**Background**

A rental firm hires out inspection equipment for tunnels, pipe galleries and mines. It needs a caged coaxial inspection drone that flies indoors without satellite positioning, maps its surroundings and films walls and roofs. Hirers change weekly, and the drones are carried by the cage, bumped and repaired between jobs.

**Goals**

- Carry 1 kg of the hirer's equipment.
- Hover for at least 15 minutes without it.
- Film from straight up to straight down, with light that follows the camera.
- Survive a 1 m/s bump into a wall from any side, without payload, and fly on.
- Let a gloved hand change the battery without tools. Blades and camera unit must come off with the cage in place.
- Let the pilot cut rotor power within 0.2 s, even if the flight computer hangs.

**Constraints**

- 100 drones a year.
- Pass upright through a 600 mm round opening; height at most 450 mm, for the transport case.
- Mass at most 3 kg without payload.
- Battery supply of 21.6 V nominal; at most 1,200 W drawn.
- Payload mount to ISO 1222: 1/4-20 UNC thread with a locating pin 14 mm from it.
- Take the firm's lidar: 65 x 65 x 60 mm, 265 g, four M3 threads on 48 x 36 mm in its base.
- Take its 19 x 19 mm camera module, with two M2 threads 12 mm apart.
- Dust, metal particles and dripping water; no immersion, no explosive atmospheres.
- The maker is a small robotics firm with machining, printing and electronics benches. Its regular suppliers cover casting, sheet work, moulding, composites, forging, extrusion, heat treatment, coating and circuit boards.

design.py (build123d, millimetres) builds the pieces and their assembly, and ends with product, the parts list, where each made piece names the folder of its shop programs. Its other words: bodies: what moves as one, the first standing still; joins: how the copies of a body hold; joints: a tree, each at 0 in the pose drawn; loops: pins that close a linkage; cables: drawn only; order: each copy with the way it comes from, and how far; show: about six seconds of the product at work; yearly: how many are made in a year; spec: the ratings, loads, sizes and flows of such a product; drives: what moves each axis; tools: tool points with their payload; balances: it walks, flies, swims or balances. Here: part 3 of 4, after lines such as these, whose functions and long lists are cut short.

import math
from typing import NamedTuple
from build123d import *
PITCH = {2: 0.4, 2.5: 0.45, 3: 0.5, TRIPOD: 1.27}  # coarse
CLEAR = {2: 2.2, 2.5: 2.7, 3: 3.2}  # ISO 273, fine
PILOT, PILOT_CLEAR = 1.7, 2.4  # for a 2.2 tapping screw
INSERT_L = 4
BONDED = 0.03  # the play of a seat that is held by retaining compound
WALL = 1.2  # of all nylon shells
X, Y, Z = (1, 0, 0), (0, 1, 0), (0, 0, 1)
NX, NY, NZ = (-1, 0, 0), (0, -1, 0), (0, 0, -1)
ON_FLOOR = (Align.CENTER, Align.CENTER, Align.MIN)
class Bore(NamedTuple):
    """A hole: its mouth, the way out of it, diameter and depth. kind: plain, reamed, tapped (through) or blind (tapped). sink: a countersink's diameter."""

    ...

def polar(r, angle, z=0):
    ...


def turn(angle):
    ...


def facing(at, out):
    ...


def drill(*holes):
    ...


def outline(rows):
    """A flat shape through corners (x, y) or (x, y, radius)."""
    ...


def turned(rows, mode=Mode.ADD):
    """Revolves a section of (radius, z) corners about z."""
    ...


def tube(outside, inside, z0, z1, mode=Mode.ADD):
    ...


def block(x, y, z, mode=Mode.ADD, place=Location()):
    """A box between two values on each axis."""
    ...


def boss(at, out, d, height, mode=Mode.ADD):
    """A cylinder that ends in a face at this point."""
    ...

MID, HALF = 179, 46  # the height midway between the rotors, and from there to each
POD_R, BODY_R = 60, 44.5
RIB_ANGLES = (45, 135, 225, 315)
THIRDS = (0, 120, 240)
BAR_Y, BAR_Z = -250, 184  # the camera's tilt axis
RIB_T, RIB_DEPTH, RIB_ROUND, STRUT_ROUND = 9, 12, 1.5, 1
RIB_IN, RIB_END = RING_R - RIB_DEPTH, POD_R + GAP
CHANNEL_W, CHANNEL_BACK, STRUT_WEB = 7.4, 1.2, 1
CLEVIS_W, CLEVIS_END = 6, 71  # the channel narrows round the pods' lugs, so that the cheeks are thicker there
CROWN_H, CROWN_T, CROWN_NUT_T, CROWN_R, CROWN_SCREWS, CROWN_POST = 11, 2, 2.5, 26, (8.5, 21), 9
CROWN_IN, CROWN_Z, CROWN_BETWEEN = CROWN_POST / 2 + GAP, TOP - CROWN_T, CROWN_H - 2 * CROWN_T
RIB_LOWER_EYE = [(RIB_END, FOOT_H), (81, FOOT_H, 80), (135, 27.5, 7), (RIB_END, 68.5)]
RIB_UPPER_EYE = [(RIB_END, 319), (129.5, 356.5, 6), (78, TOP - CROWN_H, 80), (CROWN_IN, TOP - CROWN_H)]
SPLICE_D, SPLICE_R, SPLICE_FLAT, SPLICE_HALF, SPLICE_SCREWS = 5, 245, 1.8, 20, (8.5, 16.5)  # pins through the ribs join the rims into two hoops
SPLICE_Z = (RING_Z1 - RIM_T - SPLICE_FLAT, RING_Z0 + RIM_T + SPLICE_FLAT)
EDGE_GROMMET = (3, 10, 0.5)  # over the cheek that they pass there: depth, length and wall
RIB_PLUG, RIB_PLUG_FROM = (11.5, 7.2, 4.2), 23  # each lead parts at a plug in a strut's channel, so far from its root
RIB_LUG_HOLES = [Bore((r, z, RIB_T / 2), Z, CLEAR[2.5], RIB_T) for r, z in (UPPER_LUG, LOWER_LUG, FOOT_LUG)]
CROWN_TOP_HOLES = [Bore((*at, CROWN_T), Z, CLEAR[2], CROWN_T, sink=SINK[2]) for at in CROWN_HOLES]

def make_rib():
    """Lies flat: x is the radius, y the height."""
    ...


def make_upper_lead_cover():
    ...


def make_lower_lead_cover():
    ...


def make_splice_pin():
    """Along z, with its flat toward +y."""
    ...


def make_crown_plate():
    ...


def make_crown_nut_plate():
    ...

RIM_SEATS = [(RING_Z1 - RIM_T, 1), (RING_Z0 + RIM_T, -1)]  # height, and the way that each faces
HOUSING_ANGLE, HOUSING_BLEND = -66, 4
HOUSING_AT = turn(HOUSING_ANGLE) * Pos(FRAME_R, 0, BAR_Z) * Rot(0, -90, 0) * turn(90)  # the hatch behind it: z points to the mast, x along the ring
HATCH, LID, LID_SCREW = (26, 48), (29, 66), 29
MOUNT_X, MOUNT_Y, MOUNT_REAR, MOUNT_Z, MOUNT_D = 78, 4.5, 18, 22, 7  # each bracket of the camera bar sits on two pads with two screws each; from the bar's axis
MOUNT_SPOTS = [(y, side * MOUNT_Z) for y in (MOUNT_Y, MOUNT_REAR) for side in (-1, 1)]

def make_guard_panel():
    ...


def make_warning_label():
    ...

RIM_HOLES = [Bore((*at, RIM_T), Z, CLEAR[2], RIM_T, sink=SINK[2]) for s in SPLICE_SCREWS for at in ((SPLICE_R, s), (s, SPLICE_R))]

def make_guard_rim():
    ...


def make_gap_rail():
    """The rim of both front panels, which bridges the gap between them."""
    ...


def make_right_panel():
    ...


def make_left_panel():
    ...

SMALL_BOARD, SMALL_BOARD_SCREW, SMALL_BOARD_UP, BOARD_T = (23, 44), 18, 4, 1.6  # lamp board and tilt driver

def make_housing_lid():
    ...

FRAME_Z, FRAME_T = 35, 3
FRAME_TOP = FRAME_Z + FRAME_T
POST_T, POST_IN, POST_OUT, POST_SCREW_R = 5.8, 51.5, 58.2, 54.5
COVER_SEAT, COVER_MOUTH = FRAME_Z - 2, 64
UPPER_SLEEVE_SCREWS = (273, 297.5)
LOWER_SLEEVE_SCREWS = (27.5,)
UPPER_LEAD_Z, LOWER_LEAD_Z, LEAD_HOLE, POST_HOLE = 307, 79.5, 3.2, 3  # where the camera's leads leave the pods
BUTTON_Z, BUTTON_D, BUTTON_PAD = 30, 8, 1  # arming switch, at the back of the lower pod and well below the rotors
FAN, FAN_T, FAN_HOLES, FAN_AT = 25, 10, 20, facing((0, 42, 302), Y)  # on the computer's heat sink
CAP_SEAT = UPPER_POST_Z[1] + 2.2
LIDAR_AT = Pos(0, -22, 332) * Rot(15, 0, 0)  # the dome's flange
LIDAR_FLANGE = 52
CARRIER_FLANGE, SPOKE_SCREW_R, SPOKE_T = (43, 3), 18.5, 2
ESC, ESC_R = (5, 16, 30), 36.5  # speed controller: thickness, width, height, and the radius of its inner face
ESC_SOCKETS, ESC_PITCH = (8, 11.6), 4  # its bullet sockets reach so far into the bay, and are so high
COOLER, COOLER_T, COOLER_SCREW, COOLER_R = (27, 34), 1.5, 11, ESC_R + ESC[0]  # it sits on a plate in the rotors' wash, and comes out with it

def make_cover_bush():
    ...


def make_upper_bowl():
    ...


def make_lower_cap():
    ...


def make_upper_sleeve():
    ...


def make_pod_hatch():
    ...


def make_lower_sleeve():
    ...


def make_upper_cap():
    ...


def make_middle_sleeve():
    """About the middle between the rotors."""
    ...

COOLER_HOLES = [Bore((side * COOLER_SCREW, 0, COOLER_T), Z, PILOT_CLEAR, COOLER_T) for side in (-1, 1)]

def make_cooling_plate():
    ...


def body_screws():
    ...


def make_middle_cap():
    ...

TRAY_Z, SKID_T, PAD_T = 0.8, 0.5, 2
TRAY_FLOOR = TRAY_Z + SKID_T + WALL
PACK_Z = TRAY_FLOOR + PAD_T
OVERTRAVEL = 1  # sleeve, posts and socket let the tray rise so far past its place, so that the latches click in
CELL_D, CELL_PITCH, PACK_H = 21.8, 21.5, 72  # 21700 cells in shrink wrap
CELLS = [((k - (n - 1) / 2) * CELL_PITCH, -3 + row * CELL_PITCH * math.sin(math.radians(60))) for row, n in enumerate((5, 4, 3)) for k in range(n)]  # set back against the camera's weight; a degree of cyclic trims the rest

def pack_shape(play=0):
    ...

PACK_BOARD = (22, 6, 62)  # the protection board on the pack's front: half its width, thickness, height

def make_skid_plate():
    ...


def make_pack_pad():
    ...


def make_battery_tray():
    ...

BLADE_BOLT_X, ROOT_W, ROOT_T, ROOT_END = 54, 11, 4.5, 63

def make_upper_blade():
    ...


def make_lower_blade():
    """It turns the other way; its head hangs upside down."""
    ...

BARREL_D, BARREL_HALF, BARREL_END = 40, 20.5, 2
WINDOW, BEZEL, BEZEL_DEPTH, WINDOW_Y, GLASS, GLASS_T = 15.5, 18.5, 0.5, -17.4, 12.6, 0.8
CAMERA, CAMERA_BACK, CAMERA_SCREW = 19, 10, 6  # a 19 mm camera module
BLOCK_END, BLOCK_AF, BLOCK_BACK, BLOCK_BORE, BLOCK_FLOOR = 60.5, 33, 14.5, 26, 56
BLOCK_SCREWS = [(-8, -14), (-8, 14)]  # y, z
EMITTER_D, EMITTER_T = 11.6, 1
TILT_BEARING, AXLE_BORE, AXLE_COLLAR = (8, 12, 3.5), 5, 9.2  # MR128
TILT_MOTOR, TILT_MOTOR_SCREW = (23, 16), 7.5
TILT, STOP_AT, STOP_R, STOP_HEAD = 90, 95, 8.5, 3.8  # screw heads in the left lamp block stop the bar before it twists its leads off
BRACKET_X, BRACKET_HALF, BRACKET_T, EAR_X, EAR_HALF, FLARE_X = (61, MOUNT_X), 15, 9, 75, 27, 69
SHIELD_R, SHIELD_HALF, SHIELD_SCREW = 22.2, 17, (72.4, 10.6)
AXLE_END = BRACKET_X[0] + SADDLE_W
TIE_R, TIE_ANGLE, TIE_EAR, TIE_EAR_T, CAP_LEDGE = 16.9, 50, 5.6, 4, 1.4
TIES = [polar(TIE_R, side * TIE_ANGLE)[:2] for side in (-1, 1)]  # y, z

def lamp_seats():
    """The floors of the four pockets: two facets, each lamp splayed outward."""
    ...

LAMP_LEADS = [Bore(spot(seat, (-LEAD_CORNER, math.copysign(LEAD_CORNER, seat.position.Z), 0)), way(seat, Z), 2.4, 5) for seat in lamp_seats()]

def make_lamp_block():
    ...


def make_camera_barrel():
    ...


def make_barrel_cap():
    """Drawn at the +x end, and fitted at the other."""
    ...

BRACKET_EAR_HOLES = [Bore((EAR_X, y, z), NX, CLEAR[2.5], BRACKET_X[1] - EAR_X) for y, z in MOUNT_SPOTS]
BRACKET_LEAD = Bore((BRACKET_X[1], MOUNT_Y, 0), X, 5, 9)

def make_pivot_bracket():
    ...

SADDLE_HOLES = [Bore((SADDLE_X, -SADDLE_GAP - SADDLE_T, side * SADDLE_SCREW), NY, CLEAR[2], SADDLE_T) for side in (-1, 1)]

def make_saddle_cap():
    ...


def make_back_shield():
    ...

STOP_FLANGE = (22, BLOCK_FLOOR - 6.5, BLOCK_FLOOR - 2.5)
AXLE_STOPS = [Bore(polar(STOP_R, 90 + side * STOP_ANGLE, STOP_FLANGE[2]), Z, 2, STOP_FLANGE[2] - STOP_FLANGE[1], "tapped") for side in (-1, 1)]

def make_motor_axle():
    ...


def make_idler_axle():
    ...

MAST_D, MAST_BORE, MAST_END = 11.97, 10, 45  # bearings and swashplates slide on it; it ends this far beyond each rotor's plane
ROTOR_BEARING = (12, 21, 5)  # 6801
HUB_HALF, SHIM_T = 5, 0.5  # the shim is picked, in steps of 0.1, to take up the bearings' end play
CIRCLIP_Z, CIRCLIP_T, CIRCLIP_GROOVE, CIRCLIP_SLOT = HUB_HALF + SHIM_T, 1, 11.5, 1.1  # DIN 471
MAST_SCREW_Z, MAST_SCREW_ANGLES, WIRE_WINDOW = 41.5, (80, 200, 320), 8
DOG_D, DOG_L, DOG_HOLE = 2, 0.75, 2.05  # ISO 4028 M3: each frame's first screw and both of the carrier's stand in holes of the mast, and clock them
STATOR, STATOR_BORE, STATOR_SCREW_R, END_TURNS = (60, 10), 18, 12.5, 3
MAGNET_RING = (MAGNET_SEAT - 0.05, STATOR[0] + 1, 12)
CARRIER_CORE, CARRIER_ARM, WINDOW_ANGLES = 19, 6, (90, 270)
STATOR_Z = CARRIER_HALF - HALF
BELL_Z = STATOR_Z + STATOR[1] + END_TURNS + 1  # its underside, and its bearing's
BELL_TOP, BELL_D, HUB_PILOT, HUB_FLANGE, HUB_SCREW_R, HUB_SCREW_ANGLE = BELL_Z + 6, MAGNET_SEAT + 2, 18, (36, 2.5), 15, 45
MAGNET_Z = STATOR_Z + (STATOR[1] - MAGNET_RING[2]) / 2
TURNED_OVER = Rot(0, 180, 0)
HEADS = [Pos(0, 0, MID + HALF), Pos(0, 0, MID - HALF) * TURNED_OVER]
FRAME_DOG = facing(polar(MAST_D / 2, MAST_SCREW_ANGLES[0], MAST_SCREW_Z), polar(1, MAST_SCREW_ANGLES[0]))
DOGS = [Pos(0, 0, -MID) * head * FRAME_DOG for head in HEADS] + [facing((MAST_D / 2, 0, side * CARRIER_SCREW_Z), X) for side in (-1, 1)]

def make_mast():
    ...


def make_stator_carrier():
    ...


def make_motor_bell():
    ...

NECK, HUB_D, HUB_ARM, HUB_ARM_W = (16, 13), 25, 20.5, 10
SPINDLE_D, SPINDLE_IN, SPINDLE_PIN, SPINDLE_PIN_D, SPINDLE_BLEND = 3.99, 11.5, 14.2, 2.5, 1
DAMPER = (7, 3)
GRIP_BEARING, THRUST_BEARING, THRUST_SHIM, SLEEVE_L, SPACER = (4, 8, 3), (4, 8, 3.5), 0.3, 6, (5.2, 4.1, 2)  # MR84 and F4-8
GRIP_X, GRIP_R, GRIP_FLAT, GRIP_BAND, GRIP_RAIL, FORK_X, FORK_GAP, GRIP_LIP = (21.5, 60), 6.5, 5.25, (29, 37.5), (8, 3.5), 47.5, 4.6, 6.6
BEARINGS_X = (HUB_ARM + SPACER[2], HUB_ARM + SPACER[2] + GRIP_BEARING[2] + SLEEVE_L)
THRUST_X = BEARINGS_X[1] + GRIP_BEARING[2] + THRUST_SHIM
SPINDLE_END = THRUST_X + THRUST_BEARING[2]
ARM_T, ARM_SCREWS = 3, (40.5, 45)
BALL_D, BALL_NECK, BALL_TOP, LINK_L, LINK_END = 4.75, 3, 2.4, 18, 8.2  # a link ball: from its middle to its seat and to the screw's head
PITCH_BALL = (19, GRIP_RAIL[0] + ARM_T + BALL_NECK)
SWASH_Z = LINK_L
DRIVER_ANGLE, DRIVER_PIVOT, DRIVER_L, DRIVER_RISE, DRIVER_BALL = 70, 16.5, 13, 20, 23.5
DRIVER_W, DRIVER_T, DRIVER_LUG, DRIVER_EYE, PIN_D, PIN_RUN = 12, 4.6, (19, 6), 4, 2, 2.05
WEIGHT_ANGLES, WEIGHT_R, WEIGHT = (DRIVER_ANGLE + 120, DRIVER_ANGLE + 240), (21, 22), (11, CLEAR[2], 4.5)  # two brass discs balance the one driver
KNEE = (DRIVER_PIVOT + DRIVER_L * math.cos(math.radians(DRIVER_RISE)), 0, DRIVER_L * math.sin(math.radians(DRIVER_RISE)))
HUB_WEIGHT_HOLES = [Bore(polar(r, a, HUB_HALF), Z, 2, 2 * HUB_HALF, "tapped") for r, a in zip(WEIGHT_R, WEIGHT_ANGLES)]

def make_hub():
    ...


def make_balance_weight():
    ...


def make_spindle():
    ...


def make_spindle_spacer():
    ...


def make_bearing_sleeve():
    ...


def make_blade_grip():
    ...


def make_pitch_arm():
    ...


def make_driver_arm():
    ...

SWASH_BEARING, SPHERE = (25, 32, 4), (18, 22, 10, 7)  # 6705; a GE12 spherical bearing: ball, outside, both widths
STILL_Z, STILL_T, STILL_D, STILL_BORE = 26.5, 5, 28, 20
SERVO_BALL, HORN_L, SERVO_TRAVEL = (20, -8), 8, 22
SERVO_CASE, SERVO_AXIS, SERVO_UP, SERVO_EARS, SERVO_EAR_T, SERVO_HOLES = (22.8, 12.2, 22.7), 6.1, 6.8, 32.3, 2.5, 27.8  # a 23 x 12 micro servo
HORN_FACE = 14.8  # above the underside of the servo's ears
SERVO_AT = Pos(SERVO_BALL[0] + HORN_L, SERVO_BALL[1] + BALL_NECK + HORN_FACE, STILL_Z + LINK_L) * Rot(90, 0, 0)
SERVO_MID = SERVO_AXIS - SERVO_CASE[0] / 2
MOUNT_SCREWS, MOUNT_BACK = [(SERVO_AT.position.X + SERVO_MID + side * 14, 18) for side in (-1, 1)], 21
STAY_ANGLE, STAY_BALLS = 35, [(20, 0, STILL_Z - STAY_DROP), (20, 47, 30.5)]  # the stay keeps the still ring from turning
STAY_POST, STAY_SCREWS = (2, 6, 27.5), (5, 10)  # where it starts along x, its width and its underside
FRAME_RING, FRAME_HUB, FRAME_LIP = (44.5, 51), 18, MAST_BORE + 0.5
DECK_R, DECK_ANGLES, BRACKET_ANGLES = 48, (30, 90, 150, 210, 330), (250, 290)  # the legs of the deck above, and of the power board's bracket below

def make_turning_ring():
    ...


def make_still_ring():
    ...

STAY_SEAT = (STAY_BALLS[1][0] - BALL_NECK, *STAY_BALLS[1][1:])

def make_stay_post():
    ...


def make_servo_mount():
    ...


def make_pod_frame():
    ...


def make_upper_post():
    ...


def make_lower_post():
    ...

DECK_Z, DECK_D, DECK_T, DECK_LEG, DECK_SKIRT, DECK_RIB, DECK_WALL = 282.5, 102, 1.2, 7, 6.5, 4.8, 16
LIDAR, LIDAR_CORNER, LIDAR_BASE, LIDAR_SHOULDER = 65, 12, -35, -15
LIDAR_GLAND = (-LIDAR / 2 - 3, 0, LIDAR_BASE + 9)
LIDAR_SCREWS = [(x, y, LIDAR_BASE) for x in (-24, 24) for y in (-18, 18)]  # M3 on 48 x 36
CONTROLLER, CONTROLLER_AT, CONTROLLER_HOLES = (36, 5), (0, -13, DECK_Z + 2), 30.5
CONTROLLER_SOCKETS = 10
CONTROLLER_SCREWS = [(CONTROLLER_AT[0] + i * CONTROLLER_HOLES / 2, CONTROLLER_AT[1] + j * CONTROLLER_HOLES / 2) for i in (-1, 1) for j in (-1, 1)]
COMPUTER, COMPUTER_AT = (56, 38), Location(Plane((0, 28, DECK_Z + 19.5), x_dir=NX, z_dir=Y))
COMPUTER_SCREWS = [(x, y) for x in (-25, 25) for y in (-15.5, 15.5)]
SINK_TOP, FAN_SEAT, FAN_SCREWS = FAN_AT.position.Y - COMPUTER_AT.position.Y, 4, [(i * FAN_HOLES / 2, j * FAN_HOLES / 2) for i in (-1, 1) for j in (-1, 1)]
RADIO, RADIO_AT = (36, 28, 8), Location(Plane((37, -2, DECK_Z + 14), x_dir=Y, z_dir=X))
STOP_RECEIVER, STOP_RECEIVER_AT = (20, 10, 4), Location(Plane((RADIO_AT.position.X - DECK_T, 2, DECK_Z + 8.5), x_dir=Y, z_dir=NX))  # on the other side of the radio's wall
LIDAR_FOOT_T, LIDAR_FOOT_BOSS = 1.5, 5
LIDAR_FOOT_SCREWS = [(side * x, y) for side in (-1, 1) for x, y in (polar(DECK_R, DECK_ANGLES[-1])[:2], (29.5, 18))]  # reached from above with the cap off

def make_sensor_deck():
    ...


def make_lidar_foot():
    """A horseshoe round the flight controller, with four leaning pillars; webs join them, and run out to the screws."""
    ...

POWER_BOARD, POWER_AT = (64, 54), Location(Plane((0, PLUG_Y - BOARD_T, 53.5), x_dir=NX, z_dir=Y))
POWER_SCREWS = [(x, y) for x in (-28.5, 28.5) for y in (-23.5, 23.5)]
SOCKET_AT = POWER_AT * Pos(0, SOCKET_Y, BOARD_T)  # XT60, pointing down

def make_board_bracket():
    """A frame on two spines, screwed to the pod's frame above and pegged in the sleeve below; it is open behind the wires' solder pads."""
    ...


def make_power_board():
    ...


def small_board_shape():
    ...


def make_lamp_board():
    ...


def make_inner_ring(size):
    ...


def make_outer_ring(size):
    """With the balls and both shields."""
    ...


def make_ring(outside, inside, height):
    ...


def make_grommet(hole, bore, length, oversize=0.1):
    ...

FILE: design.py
def make_edge_grommet():
    """About the middle of the edge that it sits on."""
    (depth, length, wall), half = EDGE_GROMMET, (RIB_T - CLEVIS_W) / 4
    with BuildPart() as grommet:
        block((-wall, depth), (-length / 2, length / 2), (-half - wall, half + wall))
        fillet(grommet.edges().filter_by(Axis.Y).group_by(Axis.X)[0], wall)
        block((0, depth), (-length, length), (0.05 - half, half - 0.05), Mode.SUBTRACT)
    return grommet.part


def make_insert(d):
    with BuildPart() as insert:
        tube(d + 1, d, -INSERT_L, 0)
    return insert.part


def make_thrust_race():
    """The large-bore race with the ball cage."""
    with BuildPart() as race:
        tube(THRUST_BEARING[1] - 0.05, THRUST_BEARING[0] + 0.2, 0, 1)
        tube(THRUST_BEARING[1] - 0.6, THRUST_BEARING[0] + 0.6, 1, THRUST_BEARING[2] - 1)
    return race.part


def make_swash_ball():
    with BuildPart() as ball:
        Sphere(SPHERE[0] / 2)
        Cylinder(SPHERE[0], SPHERE[2], mode=Mode.INTERSECT)
        Cylinder(12.05 / 2, SPHERE[2], mode=Mode.SUBTRACT)
    return ball.part


def make_swash_seat():
    with BuildPart() as seat:
        Cylinder(SPHERE[1] / 2, SPHERE[3])
        Sphere(SPHERE[0] / 2 + 0.04, mode=Mode.SUBTRACT)
    return seat.part


def make_link_ball():
    with BuildPart() as ball:
        Sphere(BALL_D / 2)
        boss((0, 0, BALL_TOP), Z, 2.7, BALL_TOP + BALL_NECK)  # a neck on each side lets the link lean 25 degrees
        Cylinder(1.02, 2 * BALL_NECK, mode=Mode.SUBTRACT)
    return ball.part


def make_link(length, hinged=False):
    """From z = 0 to its length, with its eyes across y; a hinged one has a pin's bore at z = 0."""
    with BuildPart() as link:
        block((-1.5, 1.5), (-1.2, 1.2), (0, length))
        for z in (length,) if hinged else (0, length):
            boss((0, 1.2, z), Y, 7.5, 2.4)
            with Locations(Pos(0, 0, z) * Rot(90, 0, 0)):
                Sphere(BALL_D / 2 + 0.03, mode=Mode.SUBTRACT)
        if not hinged:  # the two ends screw onto a rod, which sets the length
            block((-2, 2), (-2, 2), (LINK_END, length - LINK_END), Mode.SUBTRACT)
            boss((0, 0, length - LINK_END), Z, 2, length - 2 * LINK_END)
        else:
            boss((0, DRIVER_EYE / 2, 0), Y, 5, DRIVER_EYE)
            drill(Bore((0, DRIVER_EYE / 2, 0), Y, PIN_RUN, DRIVER_EYE))
    return link.part


def make_stator():
    with BuildPart() as stator:
        tube(33, STATOR_BORE, 0, STATOR[1])
        tube(STATOR[0], STATOR[0] - 2, 0, STATOR[1])
        with PolarLocations(22.8, 18):  # wound teeth
            with Locations((0, 0, STATOR[1] / 2)):
                Box(13, 5.4, STATOR[1] + 2 * END_TURNS - 1)
        drill(*[Bore(polar(STATOR_SCREW_R, a, STATOR[1]), Z, CLEAR[3], STATOR[1]) for a in RIB_ANGLES])
    return stator.part


def make_magnet_ring():
    with BuildPart() as ring:
        tube(MAGNET_RING[0], MAGNET_RING[0] - 2.5, 0, MAGNET_RING[2])
        with PolarLocations(MAGNET_RING[1] / 2, 24):
            Box(1.9, 6.5, MAGNET_RING[2], align=(Align.MIN, Align.CENTER, Align.MIN))
    return ring.part


def make_circlip():
    inner = CIRCLIP_GROOVE / 2
    with BuildPart() as ring:
        with BuildSketch():
            with Locations((0, 0.4)):
                Circle(inner + 1.4)
            with Locations((0, -0.6 * inner)):
                Rectangle(10, inner, align=(Align.CENTER, Align.MAX))
            Circle(inner + 3.3, mode=Mode.INTERSECT)
            Circle(inner, mode=Mode.SUBTRACT)
            Rectangle(3.3, 3 * inner, align=(Align.CENTER, Align.MAX), mode=Mode.SUBTRACT)
            with Locations((-3.3, -6.6), (3.3, -6.6)):
                Circle(0.85, mode=Mode.SUBTRACT)
        extrude(amount=CIRCLIP_T)
    return ring.part


def make_servo_case():
    length, width, height = SERVO_CASE
    with BuildPart() as case:
        block((SERVO_AXIS - length, SERVO_AXIS), (-width / 2, width / 2), (SERVO_UP - height, SERVO_UP))
        block((SERVO_MID - SERVO_EARS / 2, SERVO_MID + SERVO_EARS / 2), (-width / 2, width / 2), (0, SERVO_EAR_T))
        boss((0, 0, SERVO_UP + 3.5), Z, 11.6, 3.5)
        drill(Bore((0, 0, SERVO_UP + 3.5), Z, 4.9, 3), *[Bore((SERVO_MID + side * SERVO_HOLES / 2, 0, SERVO_EAR_T), Z, PILOT_CLEAR, SERVO_EAR_T) for side in (-1, 1)])
    return case.part


def make_servo_horn():
    """The output shaft with its metal horn."""
    with BuildPart() as horn:
        boss((0, 0, HORN_FACE), Z, 4.8, HORN_FACE - SERVO_UP - 0.5)
        boss((0, 0, HORN_FACE), Z, 7, 4)
        with BuildSketch(Plane.XY.offset(HORN_FACE)):
            SlotCenterPoint((-HORN_L / 2, 0), (-HORN_L, 0), 5)
        extrude(amount=-3)
        drill(Bore((-HORN_L, 0, HORN_FACE), Z, 2, 3))
    return horn.part


def make_lidar():
    with BuildPart() as lidar:
        with BuildSketch(Plane.XY.offset(LIDAR_SHOULDER)) as square:
            Rectangle(LIDAR, LIDAR)
            chamfer(square.vertices(), LIDAR_CORNER)
        extrude(amount=LIDAR_BASE - LIDAR_SHOULDER)
        turned([(0, LIDAR_SHOULDER), (30, LIDAR_SHOULDER), (24, -2), (0, -2)])
        boss(LIDAR_GLAND, NX, 7, 3)  # of its fixed lead
        drill(*[Bore(at, NZ, 3, 5) for at in LIDAR_SCREWS])
    return lidar.part


def make_lidar_dome():
    with BuildPart() as dome:
        with BuildSketch(Plane.XZ):
            with BuildLine():
                Polyline((6, 25), (0, 25), (0, -2), (LIDAR_FLANGE / 2, -2), (LIDAR_FLANGE / 2, 0.5), (LIDAR_FLANGE / 2 - 1, 1.5), (22, 2))
                RadiusArc((22, 2), (6, 25), -22)
            make_face()
        revolve(axis=Axis.Z)
    return dome.part


def make_flight_controller():
    with BuildPart() as board:
        with BuildSketch(Plane.XY.offset(1)):
            RectangleRounded(CONTROLLER[0], CONTROLLER[0], 3)
        extrude(amount=BOARD_T)
        block((-10, 10), (-9, 9), (1, CONTROLLER[1]))
        block((-12.5, 12.5), (11, CONTROLLER[0] / 2), (1, CONTROLLER_SOCKETS))  # two rows of sockets, open to the rear
        with GridLocations(CONTROLLER_HOLES, CONTROLLER_HOLES, 2, 2):  # rubber grommets
            Cylinder(2.4, 4, align=ON_FLOOR)
            Cylinder(PILOT_CLEAR / 2, 4, align=ON_FLOOR, mode=Mode.SUBTRACT)
    return board.part


def make_computer():
    with BuildPart() as computer:
        with BuildSketch():
            RectangleRounded(*COMPUTER, 2)
            with Locations(*COMPUTER_SCREWS):
                Circle(PILOT_CLEAR / 2, mode=Mode.SUBTRACT)
        extrude(amount=BOARD_T)
        block((-20, 20), (-16, 16), (BOARD_T, 6))  # the module under its heat sink
        with Locations((0, 0, 6)):
            with GridLocations(3.8, 1, 11, 1):
                Box(1.2, 32, 8, align=ON_FLOOR)
        for at in FAN_SCREWS:
            boss((*at, SINK_TOP), Z, 4.5, 8)
            drill(Bore((*at, SINK_TOP), Z, 2, 6))
        for side in (-1, 1):  # sockets
            block((side * 22, side * 27.5), (-10, 10), (BOARD_T, 6))
    return computer.part


def make_fan():
    with BuildPart() as fan:
        with BuildSketch():
            RectangleRounded(FAN, FAN, 2.5)
            Circle(FAN / 2 - 0.8, mode=Mode.SUBTRACT)
            Circle(6.5)
            with PolarLocations(0, 4):
                Rectangle(FAN / 2 - 0.5, 1.2, align=(Align.MIN, Align.CENTER))
        extrude(amount=FAN_T)
        for at in FAN_SCREWS:
            drill(Bore((*at, FAN_T), Z, CLEAR[2], FAN_T), Bore((*at, FAN_T), Z, 4, FAN_T - FAN_SEAT))
    return fan.part


def make_module(x, y, z):
    """A cased or sleeved module, standing on z = 0."""
    with BuildPart() as module:
        Box(x, y, z, align=ON_FLOOR)
        fillet(module.edges().filter_by(Axis.Z), 1)
    return module.part


def make_speed_controller():
    thick, width, height = ESC
    with BuildPart() as controller:
        add(make_module(width, height, thick))
        block((-width / 2, width / 2), (-ESC_SOCKETS[1] / 2, ESC_SOCKETS[1] / 2), (-ESC_SOCKETS[0], 1))
    return controller.part


def make_tilt_driver():
    with BuildPart() as board:
        extrude(small_board_shape(), BOARD_T)
        block((-3.5, 3.5), (-13, -6), (BOARD_T, 3))
        for side in (-1, 1):  # sockets
            block((side * 5, side * 10), (-6, 6), (BOARD_T, 5.5))
    return board.part


def make_battery():
    with BuildPart() as pack:
        extrude(pack_shape(), PACK_H)
        block((-PACK_BOARD[0], PACK_BOARD[0]), (CELLS[0][1] - CELL_D / 2 - PACK_BOARD[1], CELLS[0][1]), (0, PACK_BOARD[2]))
    return pack.part


def make_battery_socket():
    with BuildPart() as socket:
        block((-8, 8), (-9, 9), (0, 8.4))
        extrude(Plane.XZ.offset(9) * plug_key(0.02), -7, mode=Mode.SUBTRACT)
    return socket.part


def plug_key(play):
    x, z0, z1 = 6.8 + play, 1.1 - play, 7.3 + play
    return outline([(-x, z0), (x - 2, z0), (x, z0 + 2), (x, z1 - 2), (x - 2, z1), (-x, z1)])


def make_battery_plug():
    with BuildPart() as plug:
        block((-8, 8), (-17, -9), (0, 8.4))
        extrude(Plane.XZ.offset(9) * plug_key(0.02), -7)
    return plug.part


def make_button():
    with BuildPart() as button:
        turned([(0, 2.5), (2.5, 2.5), (2.5, 1.2), (5, 1.2), (5, 0), (BUTTON_D / 2, 0), (BUTTON_D / 2, -9), (0, -9)])
    return button.part


def make_camera():
    half = CAMERA / 2
    with BuildPart() as camera:
        block((-half, half), (CAMERA_BACK - 14, CAMERA_BACK), (-half, half))
        boss((0, WINDOW_Y + 2.6, 0), NY, 12, 11)
        drill(Bore((0, WINDOW_Y + 2.6, 0), NY, 5, 0.8, sink=6))  # the lens, in its ring
        drill(*[Bore((0, CAMERA_BACK, z), Y, 2, 4) for z in (-CAMERA_SCREW, CAMERA_SCREW)])
    return camera.part


def make_window():
    with BuildPart() as glass:
        with BuildSketch():
            RectangleRounded(GLASS, GLASS, 2.5)
        extrude(amount=GLASS_T)
    return glass.part


def make_emitter():
    with BuildPart() as emitter:
        Cylinder(EMITTER_D / 2, EMITTER_T, align=ON_FLOOR)
    return emitter.part


def make_tilt_rotor():
    with BuildPart() as rotor:
        turned([(2, 0), (TILT_MOTOR[0] / 2, 0), (TILT_MOTOR[0] / 2, 11), (10, 11), (10, 4), (2, 4)])
        drill(*[Bore((0, side * TILT_MOTOR_SCREW, 0), NZ, 2, 3.7) for side in (-1, 1)])
    return rotor.part


def make_tilt_stator():
    with BuildPart() as stator:
        turned([(2, 4.05), (9.95, 4.05), (9.95, 11.5), (TILT_MOTOR[0] / 2, 11.5), (TILT_MOTOR[0] / 2, TILT_MOTOR[1]), (2, TILT_MOTOR[1])])
        drill(*[Bore((0, side * TILT_MOTOR_SCREW, TILT_MOTOR[1]), Z, 2, 4) for side in (-1, 1)])
    return stator.part


SCREW_HEADS = {  # diameter, height, key
    "ISO4762": {2: (3.8, 2, 1.5), 2.5: (4.5, 2.5, 2), 3: (5.5, 3, 2.5)},
    "ISO7380": {2.5: (4.7, 1.4, 1.5), 3: (5.7, 1.65, 2)},
    "ISO10642": {2: (4.48, 1.24, 1.3)},
    "ISO4026": {3: (3, 2.8, 1.5)},  # no head: the socket lies in the shank
    "TAPPING": {2.2: (4.2, 1.8, 0)},
}


def make_screw(name):
    kind, size = name.split()
    d, length = map(float, size.lstrip("M").split("x"))
    head, high, key = SCREW_HEADS[kind][d]
    tip = [(0, -length), (0.2, -length), (d / 2, 0.8 * d - length)] if kind == "TAPPING" else [(0, -length), (0.38 * d, -length), (d / 2, 0.12 * d - length)]
    top = {"ISO4762": [(d / 2, 0), (head / 2, 0), (head / 2, high, 0.2), (0, high)], "ISO10642": [(d / 2, -high), (head / 2, 0), (0, 0)],
        "ISO4026": [(d / 2, 0), (0, 0)]}.get(kind, [(d / 2, 0), (head / 2, 0), (head / 2, high, 0.85 * high), (0, high)])
    with BuildPart() as screw:
        turned(tip + top)
        with BuildSketch(Plane.XY.offset(top[-1][1])):
            if key:
                RegularPolygon(key / 2, 6, major_radius=False)
            else:
                Rectangle(2.2, 0.5)
                Rectangle(0.5, 2.2)
        extrude(amount=-0.55 * high, mode=Mode.SUBTRACT)
    return screw.part


def make_nut(d, flats, height, collar=0):
    with BuildPart() as nut:
        with BuildSketch():
            RegularPolygon(flats / 2, 6, major_radius=False)
        extrude(amount=height)
        if collar:
            boss((0, 0, height + collar), Z, flats - 0.3, collar)
        drill(Bore((0, 0, 0), NZ, d, height + collar))
    return nut.part


def make_dog_screw(length):
    """From the shoulder of its point."""
    with BuildPart() as screw:
        turned([(0, -DOG_L), (DOG_D / 2, -DOG_L), (DOG_D / 2, 0), (1.15, 0), (1.5, 0.35), (1.5, length - DOG_L), (0, length - DOG_L)])
        with BuildSketch(Plane.XY.offset(length - DOG_L)):
            RegularPolygon(0.75, 6, major_radius=False)
        extrude(amount=-1.5, mode=Mode.SUBTRACT)
    return screw.part


def make_pin(length, d=PIN_D):
    with BuildPart() as pin:
        Cylinder(d / 2, length, align=ON_FLOOR)
        chamfer(pin.edges().filter_by(GeomType.CIRCLE), 0.2)
    return pin.part


# ---------------------------------------------------------------- where each copy sits
# The copies of the upper head come first, then those of the lower; within a head they go blade by blade.

HERE = Location()
ALONG_X = Rot(0, 90, 0)  # lays a turned piece along x
ROTOR_PHASE = (206, 210)
ROTORS = [head * turn(a) for head, a in zip(HEADS, ROTOR_PHASE)]
BLADES = [rotor * turn(a) for rotor in ROTORS for a in THIRDS]
DRIVERS = [rotor * turn(DRIVER_ANGLE) for rotor in ROTORS]
SERVOS = [head * turn(a) for head in HEADS for a in THIRDS]
STAYS = [head * turn(STAY_ANGLE) for head in HEADS]
RIBS = [turn(a) * Rot(90, 0, 0) for a in RIB_ANGLES]
MIDDLE, BAR = Pos(0, 0, MID), Pos(0, BAR_Y, BAR_Z)
BAR_ENDS = [BAR, BAR * TURNED_OVER]
QUARTERS = [turn(a) for a in (-45, 45, 135, 225)]  # the last is the front
RIMS = [quarter * rim for quarter in QUARTERS for rim in (Pos(0, 0, RIM_SEATS[0][0]), Pos(0, 0, RIM_SEATS[1][0]) * Rot(180, 0, -90))]
COOLERS = [MIDDLE * turn(a) * Location(Plane((COOLER_R, 0, 0), x_dir=Y, z_dir=X)) for a in (0, 180)]
CROWN = turn(RIB_ANGLES[0]) * Pos(0, 0, CROWN_Z)
LIDS = [HOUSING_AT, turn(-180 - 2 * HOUSING_ANGLE) * HOUSING_AT]
SMALL_BOARDS = [lid * Pos(0, 0, -SMALL_BOARD_UP) * TURNED_OVER for lid in LIDS]
TILT_MOTOR_AT = BAR * Pos(BARREL_HALF, 0, 0) * ALONG_X
BUTTON_AT = facing((0, POD_R, BUTTON_Z), Y)
DRIVER_END = (DRIVER_BALL, 0, SWASH_Z)
BUTTON_NUT = (BUTTON_D, 10, 2)
DAMPER_FREE = (DAMPER[0] + 0.3, GRIP_BEARING[0] - 0.1, DAMPER[1])  # squeezed by 12 % between socket and spindle

GROMMETS = {  # hole, bore and length
    "Mast": (FRAME_LIP, FRAME_LIP - 1, 2),
    "Window": (WIRE_WINDOW, 7.4, 5.5),
    "Post": (POST_HOLE, 2.5, POST_OUT - POST_IN),
    "Bracket": (BRACKET_LEAD.d, 4.5, 8.5),
    "Axle": (AXLE_BORE, 4.6, AXLE_END - STOP_FLANGE[1]),
    "Lamp": (LAMP_LEADS[0].d, 1.8, 3.4),
}
WASHER, SHIM, THRUST_SHIM_RING, SHAFT_RACE = (6, 2.7, 0.5), (18, 12, SHIM_T), (7.9, 6, THRUST_SHIM), (7.8, 4, 1)


def each(frames, *places):
    return [frame * place for frame in frames for place in places]


def seats(frames, holes):
    """A screw's place at the mouth of each hole."""
    return each(frames, *[facing(hole.at, hole.out) for hole in holes])


def on_spindle(*xs):
    return each(BLADES, *[Pos(x, 0, 0) * ALONG_X for x in xs])


def on_strut(root, tip, side):
    """A plug's place against a strut's web, in the rib's own plane."""
    strut = Location(Plane(root, x_dir=Vector(tip[:2]) - Vector(root), z_dir=Z))
    return strut * Pos(RIB_PLUG_FROM + RIB_PLUG[0] / 2, side * (STRUT_WEB + RIB_PLUG[1] / 2), -RIB_PLUG[2] / 2)


def link_between(a, b, across):
    along = Vector(b) - Vector(a)
    return Location(Plane(a, x_dir=Vector(across).cross(along), z_dir=along))


BALLS = {
    "Pitch": each(BLADES, facing((*PITCH_BALL, 0), Y), facing((*PITCH_BALL, SWASH_Z), Y)),
    "Servo": each(SERVOS, facing((*SERVO_BALL, STILL_Z + LINK_L), NY), facing((*SERVO_BALL, STILL_Z), NY)),
    "Stay": each(STAYS, *[facing(at, X) for at in STAY_BALLS]),
    "Driver": each(DRIVERS, facing(DRIVER_END, NY)),
}
ROTOR_BEARINGS = each(HEADS, Pos(0, 0, BELL_Z), Pos(0, 0, HUB_HALF - ROTOR_BEARING[2]))
SWASH_BEARINGS = each(HEADS, Pos(0, 0, SWASH_Z - SWASH_BEARING[2] / 2))
TILT_BEARINGS = each(BAR_ENDS, Pos(BLOCK_FLOOR, 0, 0) * ALONG_X)
BAR_MOUNTS = [Pos(0, y, z) for y, z in MOUNT_SPOTS]
UPPER_PLUG, LOWER_PLUG = on_strut(RIB_UPPER_EYE[0], RIB_UPPER_EYE[1], -1), on_strut(RIB_LOWER_EYE[-1], RIB_LOWER_EYE[-2], 1)

AT = {
    # cage
    "Rib": RIBS,
    "Crown plate": [CROWN],
    "Crown nut plate": [CROWN * Pos(0, 0, -CROWN_BETWEEN - CROWN_NUT_T)],
    "Crown screw": seats([CROWN], CROWN_TOP_HOLES),
    "Lug screw": seats(RIBS, RIB_LUG_HOLES),
    "Upper lead cover": RIBS[2:],
    "Lower lead cover": RIBS[2:3],
    "Rib grommet": [rib * Pos(RIB_IN, BAR_Z, side * (RIB_T + CLEVIS_W) / 4) for rib, side in zip(RIBS[2:], (-1, 1))],
    "Rib plug": [*each(RIBS[2:], UPPER_PLUG), RIBS[2] * LOWER_PLUG],
    "Splice pin": each(RIBS, *[Pos(SPLICE_R, z, 0) * turn(a) for z, a in zip(SPLICE_Z, (0, 180))]),
    "Guard panel": QUARTERS[:3],
    "Warning label": QUARTERS[:3],
    "Guard rim": RIMS[:6],
    "Right panel": [HERE],
    "Left panel": [HERE],
    "Gap rail": RIMS[6:],
    "Rim screw": seats(RIMS, RIM_HOLES),
    "Housing lid": LIDS,
    "Lid screw": each(LIDS, *[Pos(0, side * LID_SCREW, WALL) for side in (-1, 1)]),
    "Tilt driver": SMALL_BOARDS[:1],
    "Lamp board": SMALL_BOARDS[1:],
    "Small board screw": each(SMALL_BOARDS, *[Pos(0, side * SMALL_BOARD_SCREW, BOARD_T) for side in (-1, 1)]),
    # middle body
    "Mast": [MIDDLE],
    "Stator carrier": [MIDDLE],
    "Carrier screw": each([MIDDLE], *DOGS[2:]),
    "Window grommet": [MIDDLE * turn(a) * Pos(MAST_BORE / 2, 0, 0) * ALONG_X for a in WINDOW_ANGLES],
    "Middle sleeve": [MIDDLE],
    "Spoke screw": [MIDDLE * Pos(polar(SPOKE_SCREW_R, a, CARRIER_FLANGE[1] / 2 + SPOKE_T)) for a in RIB_ANGLES],
    "Cooling plate": COOLERS,
    "Cooling plate screw": seats(COOLERS, COOLER_HOLES),
    "Speed controller": each(COOLERS, Pos(0, 0, -ESC[0])),
    "Middle cap": [MIDDLE, MIDDLE * Rot(180, 0, 90)],
    "Middle cap screw": each([MIDDLE], *body_screws()),
    "Motor stator": each(HEADS, Pos(0, 0, STATOR_Z)),
    "Stator screw": each(HEADS, *[Pos(polar(STATOR_SCREW_R, a, STATOR_Z + STATOR[1])) for a in RIB_ANGLES]),
    # rotors
    "Motor bell": ROTORS,
    "Motor magnet ring": each(ROTORS, Pos(0, 0, MAGNET_Z)),
    "Rotor bearing inner": ROTOR_BEARINGS,
    "Rotor bearing outer": ROTOR_BEARINGS,
    "Hub": ROTORS,
    "Hub screw": each(ROTORS, *[Pos(polar(HUB_SCREW_R, HUB_SCREW_ANGLE + a, BELL_TOP + HUB_FLANGE[1])) for a in THIRDS]),
    "Rotor shim": each(HEADS, Pos(0, 0, HUB_HALF)),
    "Rotor circlip": each(HEADS, Pos(0, 0, CIRCLIP_Z)),
    "Damper": on_spindle(HUB_ARM - DAMPER[1]),
    "Spindle": on_spindle(SPINDLE_IN),
    "Spindle pin": each(BLADES, facing((SPINDLE_PIN, -HUB_ARM_W / 2, 0), Y)),
    "Balance weight": seats(ROTORS, HUB_WEIGHT_HOLES),
    "Weight screw": each(seats(ROTORS, HUB_WEIGHT_HOLES), Pos(0, 0, WEIGHT[2])),
    "Spindle spacer": on_spindle(HUB_ARM),
    "Grip bearing inner": on_spindle(*BEARINGS_X),
    "Grip bearing outer": on_spindle(*BEARINGS_X),
    "Bearing sleeve": on_spindle(BEARINGS_X[0] + GRIP_BEARING[2]),
    "Thrust shim": on_spindle(THRUST_X - THRUST_SHIM),
    "Thrust bearing cage": on_spindle(THRUST_X),
    "Thrust bearing race": on_spindle(SPINDLE_END - SHAFT_RACE[2]),
    "Spindle washer": on_spindle(SPINDLE_END),
    "Spindle screw": on_spindle(SPINDLE_END + WASHER[2]),
    "Blade grip": BLADES,
    "Pitch arm": each(BLADES, Pos(0, GRIP_RAIL[0], 0) * Rot(-90, 0, 0)),
    "Arm screw": each(BLADES, *[facing((x, GRIP_RAIL[0] + ARM_T, 0), Y) for x in ARM_SCREWS]),
    "Upper blade": BLADES[:3],
    "Lower blade": BLADES[3:],
    "Blade bolt": each(BLADES, facing((BLADE_BOLT_X, 0, -GRIP_FLAT), NZ)),
    "Blade nut": each(BLADES, Pos(BLADE_BOLT_X, 0, GRIP_FLAT)),
    # swashplates and their linkage
    "Swash ball": each(HEADS, Pos(0, 0, SWASH_Z)),
    "Swash seat": each(HEADS, Pos(0, 0, SWASH_Z)),
    "Still ring": each(HEADS, Pos(0, 0, SWASH_Z)),
    "Turning ring": each(ROTORS, Pos(0, 0, SWASH_Z)),
    "Swash bearing inner": SWASH_BEARINGS,
    "Swash bearing outer": SWASH_BEARINGS,
    "Driver arm": each(DRIVERS, Pos(DRIVER_PIVOT, 0, 0) * Rot(0, -DRIVER_RISE, 0)),
    "Driver pin": each(DRIVERS, *[Pos(0, -DRIVER_W / 2, 0) * facing(at, Y) for at in ((DRIVER_PIVOT, 0, 0), KNEE)]),
    "Pitch link": each(BLADES, Pos(*PITCH_BALL, 0)),
    "Servo link": each(SERVOS, Pos(*SERVO_BALL, STILL_Z)),
    "Stay link": each(STAYS, link_between(*STAY_BALLS, X)),
    "Driver link": each(DRIVERS, link_between(KNEE, DRIVER_END, Y)),
    **{f"{kind} ball": places for kind, places in BALLS.items()},
    **{f"{kind} ball screw": each(places, Pos(0, 0, BALL_TOP)) for kind, places in BALLS.items()},
    "Stay post": STAYS,
    "Stay post screw": each(STAYS, *[Pos(x, STAY_SEAT[1], FRAME_TOP) for x in STAY_SCREWS]),
    "Servo mount": SERVOS,
    "Servo": each(SERVOS, SERVO_AT),
    "Servo horn": each(SERVOS, SERVO_AT),
    "Servo screw": each(SERVOS, *[SERVO_AT * Pos(SERVO_MID + side * SERVO_HOLES / 2, 0, SERVO_EAR_T) for side in (-1, 1)]),
    "Mount screw": each(SERVOS, *[facing((*at, FRAME_Z), NZ) for at in MOUNT_SCREWS]),
    # pods
    "Pod frame": HEADS,
    "Mast grommet": each(HEADS, Pos(0, 0, MAST_END)),
    "Frame dog screw": each(HEADS, FRAME_DOG),
    "Mast screw": each(HEADS, *[facing(polar(MAST_D / 2 + 3, a, MAST_SCREW_Z), polar(1, a)) for a in MAST_SCREW_ANGLES[1:]]),
    "Upper bowl": HEADS[:1],
    "Lower cap": HEADS[1:],
    "Upper post": RIBS,
    "Lower post": RIBS,
    "Post grommet": [RIBS[k] * Pos(POST_IN, z, 0) * ALONG_X for k, z in ((2, UPPER_LEAD_Z), (3, UPPER_LEAD_Z), (2, LOWER_LEAD_Z))],
    "Cover bush": each(HEADS, *[Pos(polar(POST_SCREW_R, a, COVER_SEAT)) for a in RIB_ANGLES]),
    "Post screw": each(HEADS, *[facing(polar(POST_SCREW_R, a, COVER_SEAT), NZ) for a in RIB_ANGLES]),
    "Upper sleeve": [HERE],
    "Pod hatch": [HERE],
    "Lower sleeve": [HERE],
    "Upper sleeve screw": each(RIBS, *[facing((POD_R, z, 0), X) for z in UPPER_SLEEVE_SCREWS]),
    "Lower sleeve screw": each(RIBS, *[facing((POD_R, z, 0), X) for z in LOWER_SLEEVE_SCREWS]),
    "Upper cap": [HERE],
    "Cap screw": [Pos(polar(POST_SCREW_R, a, CAP_SEAT)) for a in RIB_ANGLES],
    "Sensor deck": [HERE],
    "Deck screw": each(HEADS[:1], *[facing(polar(DECK_R, a, FRAME_Z), NZ) for a in DECK_ANGLES]),
    "Lidar foot": [HERE],
    "Lidar foot screw": [Pos(*at, DECK_Z + LIDAR_FOOT_BOSS) for at in LIDAR_FOOT_SCREWS],
    "Lidar": [LIDAR_AT],
    "Lidar dome": [LIDAR_AT],
    "Lidar screw": each([LIDAR_AT * Pos(0, 0, -4)], *[facing(at, NZ) for at in LIDAR_SCREWS]),
    "Flight controller": [Pos(CONTROLLER_AT)],
    "Controller screw": [Pos(*at, CONTROLLER_AT[2] + 4) for at in CONTROLLER_SCREWS],
    "Computer": [COMPUTER_AT],
    "Computer screw": [COMPUTER_AT * Pos(*at, BOARD_T) for at in COMPUTER_SCREWS],
    "Fan": [FAN_AT],
    "Fan screw": [FAN_AT * Pos(*at, FAN_SEAT) for at in FAN_SCREWS],
    "Radio": [RADIO_AT],
    "Stop receiver": [STOP_RECEIVER_AT],
    "Arming button": [BUTTON_AT],
    "Button nut": [BUTTON_AT * Pos(0, 0, -WALL - BUTTON_PAD) * TURNED_OVER],
    "Board bracket": [HERE],
    "Bracket screw": each(HEADS[1:], *[facing(polar(DECK_R, a, FRAME_Z), NZ) for a in BRACKET_ANGLES]),
    "Power board": [POWER_AT],
    "Power board screw": [POWER_AT * Pos(*at, BOARD_T) for at in POWER_SCREWS],
    "Battery socket": [SOCKET_AT],
    "Battery plug": [SOCKET_AT * Pos(0, -OVERTRAVEL, 0)],
    "Battery": [Pos(0, 0, PACK_Z)],
    "Pack pad": [Pos(0, 0, TRAY_FLOOR)],
    "Skid plate": [Pos(0, 0, TRAY_Z)],
    "Battery tray": [HERE],
    # camera bar
    "Camera barrel": [BAR],
    "Barrel cap": BAR_ENDS[1:],
    "Barrel screw": each(BAR_ENDS, facing((BARREL_HALF + TIE_EAR_T, *TIES[1]), X)),
    "Camera": [BAR],
    "Camera screw": [BAR * facing((0, CAMERA_BACK + 3, z), Y) for z in (-CAMERA_SCREW, CAMERA_SCREW)],
    "Window": [BAR * Pos(0, WINDOW_Y + GLASS_T, 0) * Rot(90, 0, 0)],
    "Lamp block": BAR_ENDS,
    "Block screw": each(BAR_ENDS, *[facing((BARREL_HALF - BARREL_END, y, z), NX) for y, z in BLOCK_SCREWS]),
    "Emitter": each(BAR_ENDS, *lamp_seats()),
    "Lamp grommet": each(seats(BAR_ENDS, LAMP_LEADS), Pos(0, 0, -GROMMETS["Lamp"][2])),
    "Tilt motor rotor": [TILT_MOTOR_AT],
    "Tilt motor stator": [TILT_MOTOR_AT],
    "Tilt rotor screw": [TILT_MOTOR_AT * facing((0, side * TILT_MOTOR_SCREW, -BARREL_END), NZ) for side in (-1, 1)],
    "Tilt stator screw": [TILT_MOTOR_AT * Pos(0, side * TILT_MOTOR_SCREW, TILT_MOTOR[1] + 2) for side in (-1, 1)],
    "Motor axle": [BAR_ENDS[0] * ALONG_X],
    "Idler axle": [BAR_ENDS[1] * ALONG_X],
    "Axle grommet": each(BAR_ENDS, Pos(STOP_FLANGE[1], 0, 0) * ALONG_X),
    "Stop screw": [BAR_ENDS[1] * facing((BLOCK_FLOOR, STOP_R, 0), NX), *seats([BAR_ENDS[1] * ALONG_X], AXLE_STOPS)],
    "Tilt bearing inner": TILT_BEARINGS,
    "Tilt bearing outer": TILT_BEARINGS,
    "Pivot bracket": BAR_ENDS,
    "Bracket grommet": each(BAR_ENDS, Pos(BRACKET_X[1] - GROMMETS["Bracket"][2], MOUNT_Y, 0) * ALONG_X),
    "Saddle cap": BAR_ENDS,
    "Saddle screw": seats(BAR_ENDS, SADDLE_HOLES),
    "Back shield": [BAR],
    "Shield screw": each(BAR_ENDS, *[facing((SHIELD_SCREW[0], BRACKET_T - 2, side * SHIELD_SCREW[1]), NY) for side in (-1, 1)]),
    "Bar insert": each(BAR_ENDS, *[mount * facing((MOUNT_X, 0, 0), NX) for mount in BAR_MOUNTS]),
    "Bar screw": seats(BAR_ENDS, BRACKET_EAR_HOLES),
}

SCREWS = {
    "ISO4762 M2x4": ["Stop screw"],
    "ISO4762 M2x5": ["Spoke screw", "Tilt rotor screw", "Tilt stator screw"],
    "ISO4762 M2x6": ["Arm screw", "Cap screw", "Camera screw", "Block screw", "Saddle screw"],
    "ISO4762 M2x8": ["Pitch ball screw", "Servo ball screw", "Stay ball screw", "Driver ball screw", "Stay post screw", "Weight screw", "Fan screw"],
    "ISO4762 M2.5x5": ["Spindle screw"],
    "ISO4762 M2.5x10": ["Post screw"],
    "ISO4762 M2.5x50": ["Barrel screw"],
    "ISO4762 M3x8": ["Lidar screw"],
    "ISO4762 M3x16": ["Stator screw"],
    "ISO4026 M3x3": ["Mast screw"],
    "ISO7380 M2.5x8": ["Hub screw", "Bar screw"],
    "ISO7380 M2.5x10": ["Lug screw"],
    "ISO7380 M3x16": ["Blade bolt"],
    "ISO10642 M2x5": ["Upper sleeve screw", "Lower sleeve screw", "Rim screw"],
    "ISO10642 M2x12": ["Crown screw"],
    "TAPPING 2.2x6.5": ["Lid screw", "Small board screw", "Middle cap screw", "Computer screw", "Power board screw", "Shield screw",
        "Cooling plate screw"],
    "TAPPING 2.2x8": ["Servo screw"],
    "TAPPING 2.2x9.5": ["Mount screw", "Deck screw", "Bracket screw", "Controller screw", "Lidar foot screw"],
}
DOG_SCREWS = {"Frame dog screw": 4, "Carrier screw": 5}  # lengths
SCREW_SIZE = {name: size for size, names in SCREWS.items() for name in names}


def copies(name, piece=None):
    piece = piece or make_screw(SCREW_SIZE[name])
    return [place * piece for place in AT[name]]


if __name__ == "__main__":
    assembly = Compound(children=[
        *copies("Rib", make_rib()),  # Rib
        *copies("Crown plate", make_crown_plate()),  # Crown plate
        *copies("Crown nut plate", make_crown_nut_plate()),  # Crown nut plate
        *copies("Crown screw"),  # Crown screw
        *copies("Lug screw"),  # Lug screw
        *copies("Upper lead cover", make_upper_lead_cover()),  # Upper lead cover
        *copies("Lower lead cover", make_lower_lead_cover()),  # Lower lead cover
        *copies("Rib grommet", make_edge_grommet()),  # Rib grommet
        *copies("Rib plug", make_module(*RIB_PLUG)),  # Rib plug
        *copies("Splice pin", make_splice_pin()),  # Splice pin
        *copies("Guard panel", make_guard_panel()),  # Guard panel
        *copies("Warning label", make_warning_label()),  # Warning label
        *copies("Guard rim", make_guard_rim()),  # Guard rim
        *copies("Right panel", make_right_panel()),  # Right panel
        *copies("Left panel", make_left_panel()),  # Left panel
        *copies("Gap rail", make_gap_rail()),  # Gap rail
        *copies("Rim screw"),  # Rim screw
        *copies("Housing lid", make_housing_lid()),  # Housing lid
        *copies("Lid screw"),  # Lid screw
        *copies("Tilt driver", make_tilt_driver()),  # Tilt driver
        *copies("Lamp board", make_lamp_board()),  # Lamp board
        *copies("Small board screw"),  # Small board screw
        *copies("Mast", make_mast()),  # Mast
        *copies("Stator carrier", make_stator_carrier()),  # Stator carrier
        *copies("Carrier screw", make_dog_screw(DOG_SCREWS["Carrier screw"])),  # Carrier screw
        *copies("Window grommet", make_grommet(*GROMMETS["Window"])),  # Window grommet
        *copies("Middle sleeve", make_middle_sleeve()),  # Middle sleeve
        *copies("Spoke screw"),  # Spoke screw
        *copies("Speed controller", make_speed_controller()),  # Speed controller
        *copies("Cooling plate", make_cooling_plate()),  # Cooling plate
        *copies("Cooling plate screw"),  # Cooling plate screw
        *copies("Middle cap", make_middle_cap()),  # Middle cap
        *copies("Middle cap screw"),  # Middle cap screw
        *copies("Motor stator", make_stator()),  # Motor stator
        *copies("Stator screw"),  # Stator screw
        *copies("Motor bell", make_motor_bell()),  # Motor bell
        *copies("Motor magnet ring", make_magnet_ring()),  # Motor magnet ring
        *copies("Rotor bearing inner", make_inner_ring(ROTOR_BEARING)),  # Rotor bearing inner
        *copies("Rotor bearing outer", make_outer_ring(ROTOR_BEARING)),  # Rotor bearing outer
        *copies("Hub", make_hub()),  # Hub
        *copies("Hub screw"),  # Hub screw
        *copies("Rotor shim", make_ring(*SHIM)),  # Rotor shim
        *copies("Rotor circlip", make_circlip()),  # Rotor circlip
        *copies("Damper", make_ring(*DAMPER_FREE)),  # Damper
        *copies("Spindle", make_spindle()),  # Spindle
        *copies("Spindle pin", make_pin(HUB_ARM_W, SPINDLE_PIN_D + 0.005)),  # Spindle pin
        *copies("Balance weight", make_balance_weight()),  # Balance weight
        *copies("Weight screw"),  # Weight screw
        *copies("Spindle spacer", make_spindle_spacer()),  # Spindle spacer
        *copies("Grip bearing inner", make_inner_ring(GRIP_BEARING)),  # Grip bearing inner
        *copies("Grip bearing outer", make_outer_ring(GRIP_BEARING)),  # Grip bearing outer
        *copies("Bearing sleeve", make_bearing_sleeve()),  # Bearing sleeve
        *copies("Thrust shim", make_ring(*THRUST_SHIM_RING)),  # Thrust shim
        *copies("Thrust bearing cage", make_thrust_race()),  # Thrust bearing cage
        *copies("Thrust bearing race", make_ring(*SHAFT_RACE)),  # Thrust bearing race
        *copies("Spindle washer", make_ring(*WASHER)),  # Spindle washer
        *copies("Spindle screw"),  # Spindle screw
        *copies("Blade grip", make_blade_grip()),  # Blade grip
        *copies("Pitch arm", make_pitch_arm()),  # Pitch arm
        *copies("Arm screw"),  # Arm screw
        *copies("Upper blade", make_upper_blade()),  # Upper blade
        *copies("Lower blade", make_lower_blade()),  # Lower blade
        *copies("Blade bolt"),  # Blade bolt
        *copies("Blade nut", make_nut(3, 5.5, 2.4, 1.6)),  # Blade nut
        *copies("Swash ball", make_swash_ball()),  # Swash ball
        *copies("Swash seat", make_swash_seat()),  # Swash seat
        *copies("Still ring", make_still_ring()),  # Still ring
        *copies("Turning ring", make_turning_ring()),  # Turning ring
        *copies("Swash bearing inner", make_inner_ring(SWASH_BEARING)),  # Swash bearing inner
        *copies("Swash bearing outer", make_outer_ring(SWASH_BEARING)),  # Swash bearing outer
        *copies("Driver arm", make_driver_arm()),  # Driver arm
        *copies("Driver pin", make_pin(DRIVER_W)),  # Driver pin
        *copies("Pitch link", make_link(LINK_L)),  # Pitch link
        *copies("Servo link", make_link(LINK_L)),  # Servo link
        *copies("Stay link", make_link(math.dist(*STAY_BALLS))),  # Stay link
        *copies("Driver link", make_link(math.dist(KNEE, DRIVER_END), hinged=True)),  # Driver link
        *copies("Pitch ball", make_link_ball()),  # Pitch ball
        *copies("Servo ball", make_link_ball()),  # Servo ball
        *copies("Stay ball", make_link_ball()),  # Stay ball
        *copies("Driver ball", make_link_ball()),  # Driver ball
        *copies("Pitch ball screw"),  # Pitch ball screw
        *copies("Servo ball screw"),  # Servo ball screw
        *copies("Stay ball screw"),  # Stay ball screw
        *copies("Driver ball screw"),  # Driver ball screw
        *copies("Stay post", make_stay_post()),  # Stay post
        *copies("Stay post screw"),  # Stay post screw
        *copies("Servo mount", make_servo_mount()),  # Servo mount
        *copies("Servo", make_servo_case()),  # Servo
        *copies("Servo horn", make_servo_horn()),  # Servo horn
        *copies("Servo screw"),  # Servo screw
        *copies("Mount screw"),  # Mount screw
        *copies("Pod frame", make_pod_frame()),  # Pod frame
        *copies("Mast grommet", make_grommet(*GROMMETS["Mast"])),  # Mast grommet
        *copies("Frame dog screw", make_dog_screw(DOG_SCREWS["Frame dog screw"])),  # Frame dog screw
        *copies("Mast screw"),  # Mast screw
        *copies("Upper bowl", make_upper_bowl()),  # Upper bowl
        *copies("Lower cap", make_lower_cap()),  # Lower cap
        *copies("Upper post", make_upper_post()),  # Upper post
        *copies("Lower post", make_lower_post()),  # Lower post
        *copies("Post grommet", make_grommet(*GROMMETS["Post"])),  # Post grommet
        *copies("Cover bush", make_cover_bush()),  # Cover bush
        *copies("Post screw"),  # Post screw
        *copies("Upper sleeve", make_upper_sleeve()),  # Upper sleeve
        *copies("Pod hatch", make_pod_hatch()),  # Pod hatch
        *copies("Lower sleeve", make_lower_sleeve()),  # Lower sleeve
        *copies("Upper sleeve screw"),  # Upper sleeve screw
        *copies("Lower sleeve screw"),  # Lower sleeve screw
        *copies("Upper cap", make_upper_cap()),  # Upper cap
        *copies("Cap screw"),  # Cap screw
        *copies("Sensor deck", make_sensor_deck()),  # Sensor deck
        *copies("Deck screw"),  # Deck screw
        *copies("Lidar foot", make_lidar_foot()),  # Lidar foot
        *copies("Lidar foot screw"),  # Lidar foot screw
        *copies("Lidar", make_lidar()),  # Lidar
        *copies("Lidar dome", make_lidar_dome()),  # Lidar dome
        *copies("Lidar screw"),  # Lidar screw
        *copies("Flight controller", make_flight_controller()),  # Flight controller
        *copies("Controller screw"),  # Controller screw
        *copies("Computer", make_computer()),  # Computer
        *copies("Computer screw"),  # Computer screw
        *copies("Fan", make_fan()),  # Fan
        *copies("Fan screw"),  # Fan screw
        *copies("Radio", make_module(*RADIO)),  # Radio
        *copies("Stop receiver", make_module(*STOP_RECEIVER)),  # Stop receiver
        *copies("Arming button", make_button()),  # Arming button
        *copies("Button nut", make_nut(*BUTTON_NUT)),  # Button nut
        *copies("Board bracket", make_board_bracket()),  # Board bracket
        *copies("Bracket screw"),  # Bracket screw
        *copies("Power board", make_power_board()),  # Power board
        *copies("Power board screw"),  # Power board screw
        *copies("Battery socket", make_battery_socket()),  # Battery socket
        *copies("Battery plug", make_battery_plug()),  # Battery plug
        *copies("Battery", make_battery()),  # Battery
        *copies("Pack pad", make_pack_pad()),  # Pack pad
        *copies("Skid plate", make_skid_plate()),  # Skid plate
        *copies("Battery tray", make_battery_tray()),  # Battery tray
        *copies("Camera barrel", make_camera_barrel()),  # Camera barrel
        *copies("Barrel cap", make_barrel_cap()),  # Barrel cap
        *copies("Barrel screw"),  # Barrel screw
        *copies("Camera", make_camera()),  # Camera
        *copies("Camera screw"),  # Camera screw
        *copies("Window", make_window()),  # Window
        *copies("Lamp block", make_lamp_block()),  # Lamp block
        *copies("Block screw"),  # Block screw
        *copies("Emitter", make_emitter()),  # Emitter
        *copies("Lamp grommet", make_grommet(*GROMMETS["Lamp"])),  # Lamp grommet
        *copies("Tilt motor rotor", make_tilt_rotor()),  # Tilt motor rotor
        *copies("Tilt motor stator", make_tilt_stator()),  # Tilt motor stator
        *copies("Tilt rotor screw"),  # Tilt rotor screw
        *copies("Tilt stator screw"),  # Tilt stator screw
        *copies("Motor axle", make_motor_axle()),  # Motor axle
        *copies("Idler axle", make_idler_axle()),  # Idler axle
        *copies("Axle grommet", make_grommet(*GROMMETS["Axle"], -BONDED)),  # Axle grommet
        *copies("Stop screw"),  # Stop screw
        *copies("Tilt bearing inner", make_inner_ring(TILT_BEARING)),  # Tilt bearing inner
        *copies("Tilt bearing outer", make_outer_ring(TILT_BEARING)),  # Tilt bearing outer
        *copies("Pivot bracket", make_pivot_bracket()),  # Pivot bracket
        *copies("Bracket grommet", make_grommet(*GROMMETS["Bracket"])),  # Bracket grommet
        *copies("Saddle cap", make_saddle_cap()),  # Saddle cap
        *copies("Saddle screw"),  # Saddle screw
        *copies("Back shield", make_back_shield()),  # Back shield
        *copies("Shield screw"),  # Shield screw
        *copies("Bar insert", make_insert(2.5)),  # Bar insert
        *copies("Bar screw"),  # Bar screw
    ])


# ---------------------------------------------------------------- the product

HEAD_NAMES = ("upper", "lower")
PLACE_OF = {f"{name}-{k + 1}": place for name, places in AT.items() for k, place in enumerate(places)}


def of(names, share=0, shares=1):
    """The copies of these pieces; or, with each piece's copies dealt into equal shares, one share."""
    found = []
    for name in names.split(", "):
        count = len(AT[name]) // shares
        found += [f"{name}-{share * count + k + 1}" for k in range(count)]
    return found


def neat(vector):
    return [round(value, 4) + 0.0 for value in vector]


def made(material, finish, *names):
    return {name: {"folder": name.lower().replace(" ", "_"), "material": material, "finish": finish} for name in names}


def unit(name, material, finish, grams, **more):
    return {"bought": name, "material": material, "finish": finish, "grams": grams, **more}


def tapped(d, mouths, inward, depth, pitch=None, male=False):
    return [{"male": male, "d": d, "pitch": pitch or PITCH[d], "from": neat(at), "to": neat(Vector(at) + Vector(inward) * depth)} for at in mouths]


BLACK, DARK = "#1f1f21 plastic", "#242426 anodised"
MOTOR = "frameless outrunner motor 6010, 280 rpm/V, 25 V 700 W"
SERVO = "digital servo 23 x 12 with metal gears and horn, 7.4 V 1.5 A, 0.4 N m"
GIMBAL_MOTOR = "hollow gimbal motor 23 x 16 with magnetic encoder, 12 V 4 W"
DOME_LIDAR = "dome lidar with fixed lead, 360 degrees, 40 m, 9-27 V 6.5 W"
LINKS = {"Pitch": "adjustable ball link, 18 mm, with two 4.75 mm balls", "Servo": "adjustable ball link, 18 mm, with two 4.75 mm balls",
    "Stay": "adjustable ball link, 47 mm, with two 4.75 mm balls", "Driver": "washout link, 14.5 mm, with a 4.75 mm ball"}
MOTOR_HOLES = [(0, side * TILT_MOTOR_SCREW) for side in (-1, 1)]

PIECES = {
    **made("PA12", BLACK, "Right panel", "Left panel", "Housing lid", "Upper bowl", "Lower cap", "Upper sleeve", "Lower sleeve", "Upper cap",
        "Battery tray", "Middle sleeve", "Middle cap", "Upper lead cover", "Lower lead cover"),
    **made("PA12", BLACK, "Pod hatch", "Sensor deck", "Lidar foot", "Board bracket", "Servo mount", "Camera barrel", "Barrel cap", "Back shield"),
    **made("PA6-GF30", "#8c8e91 plastic", "Upper blade", "Lower blade"),
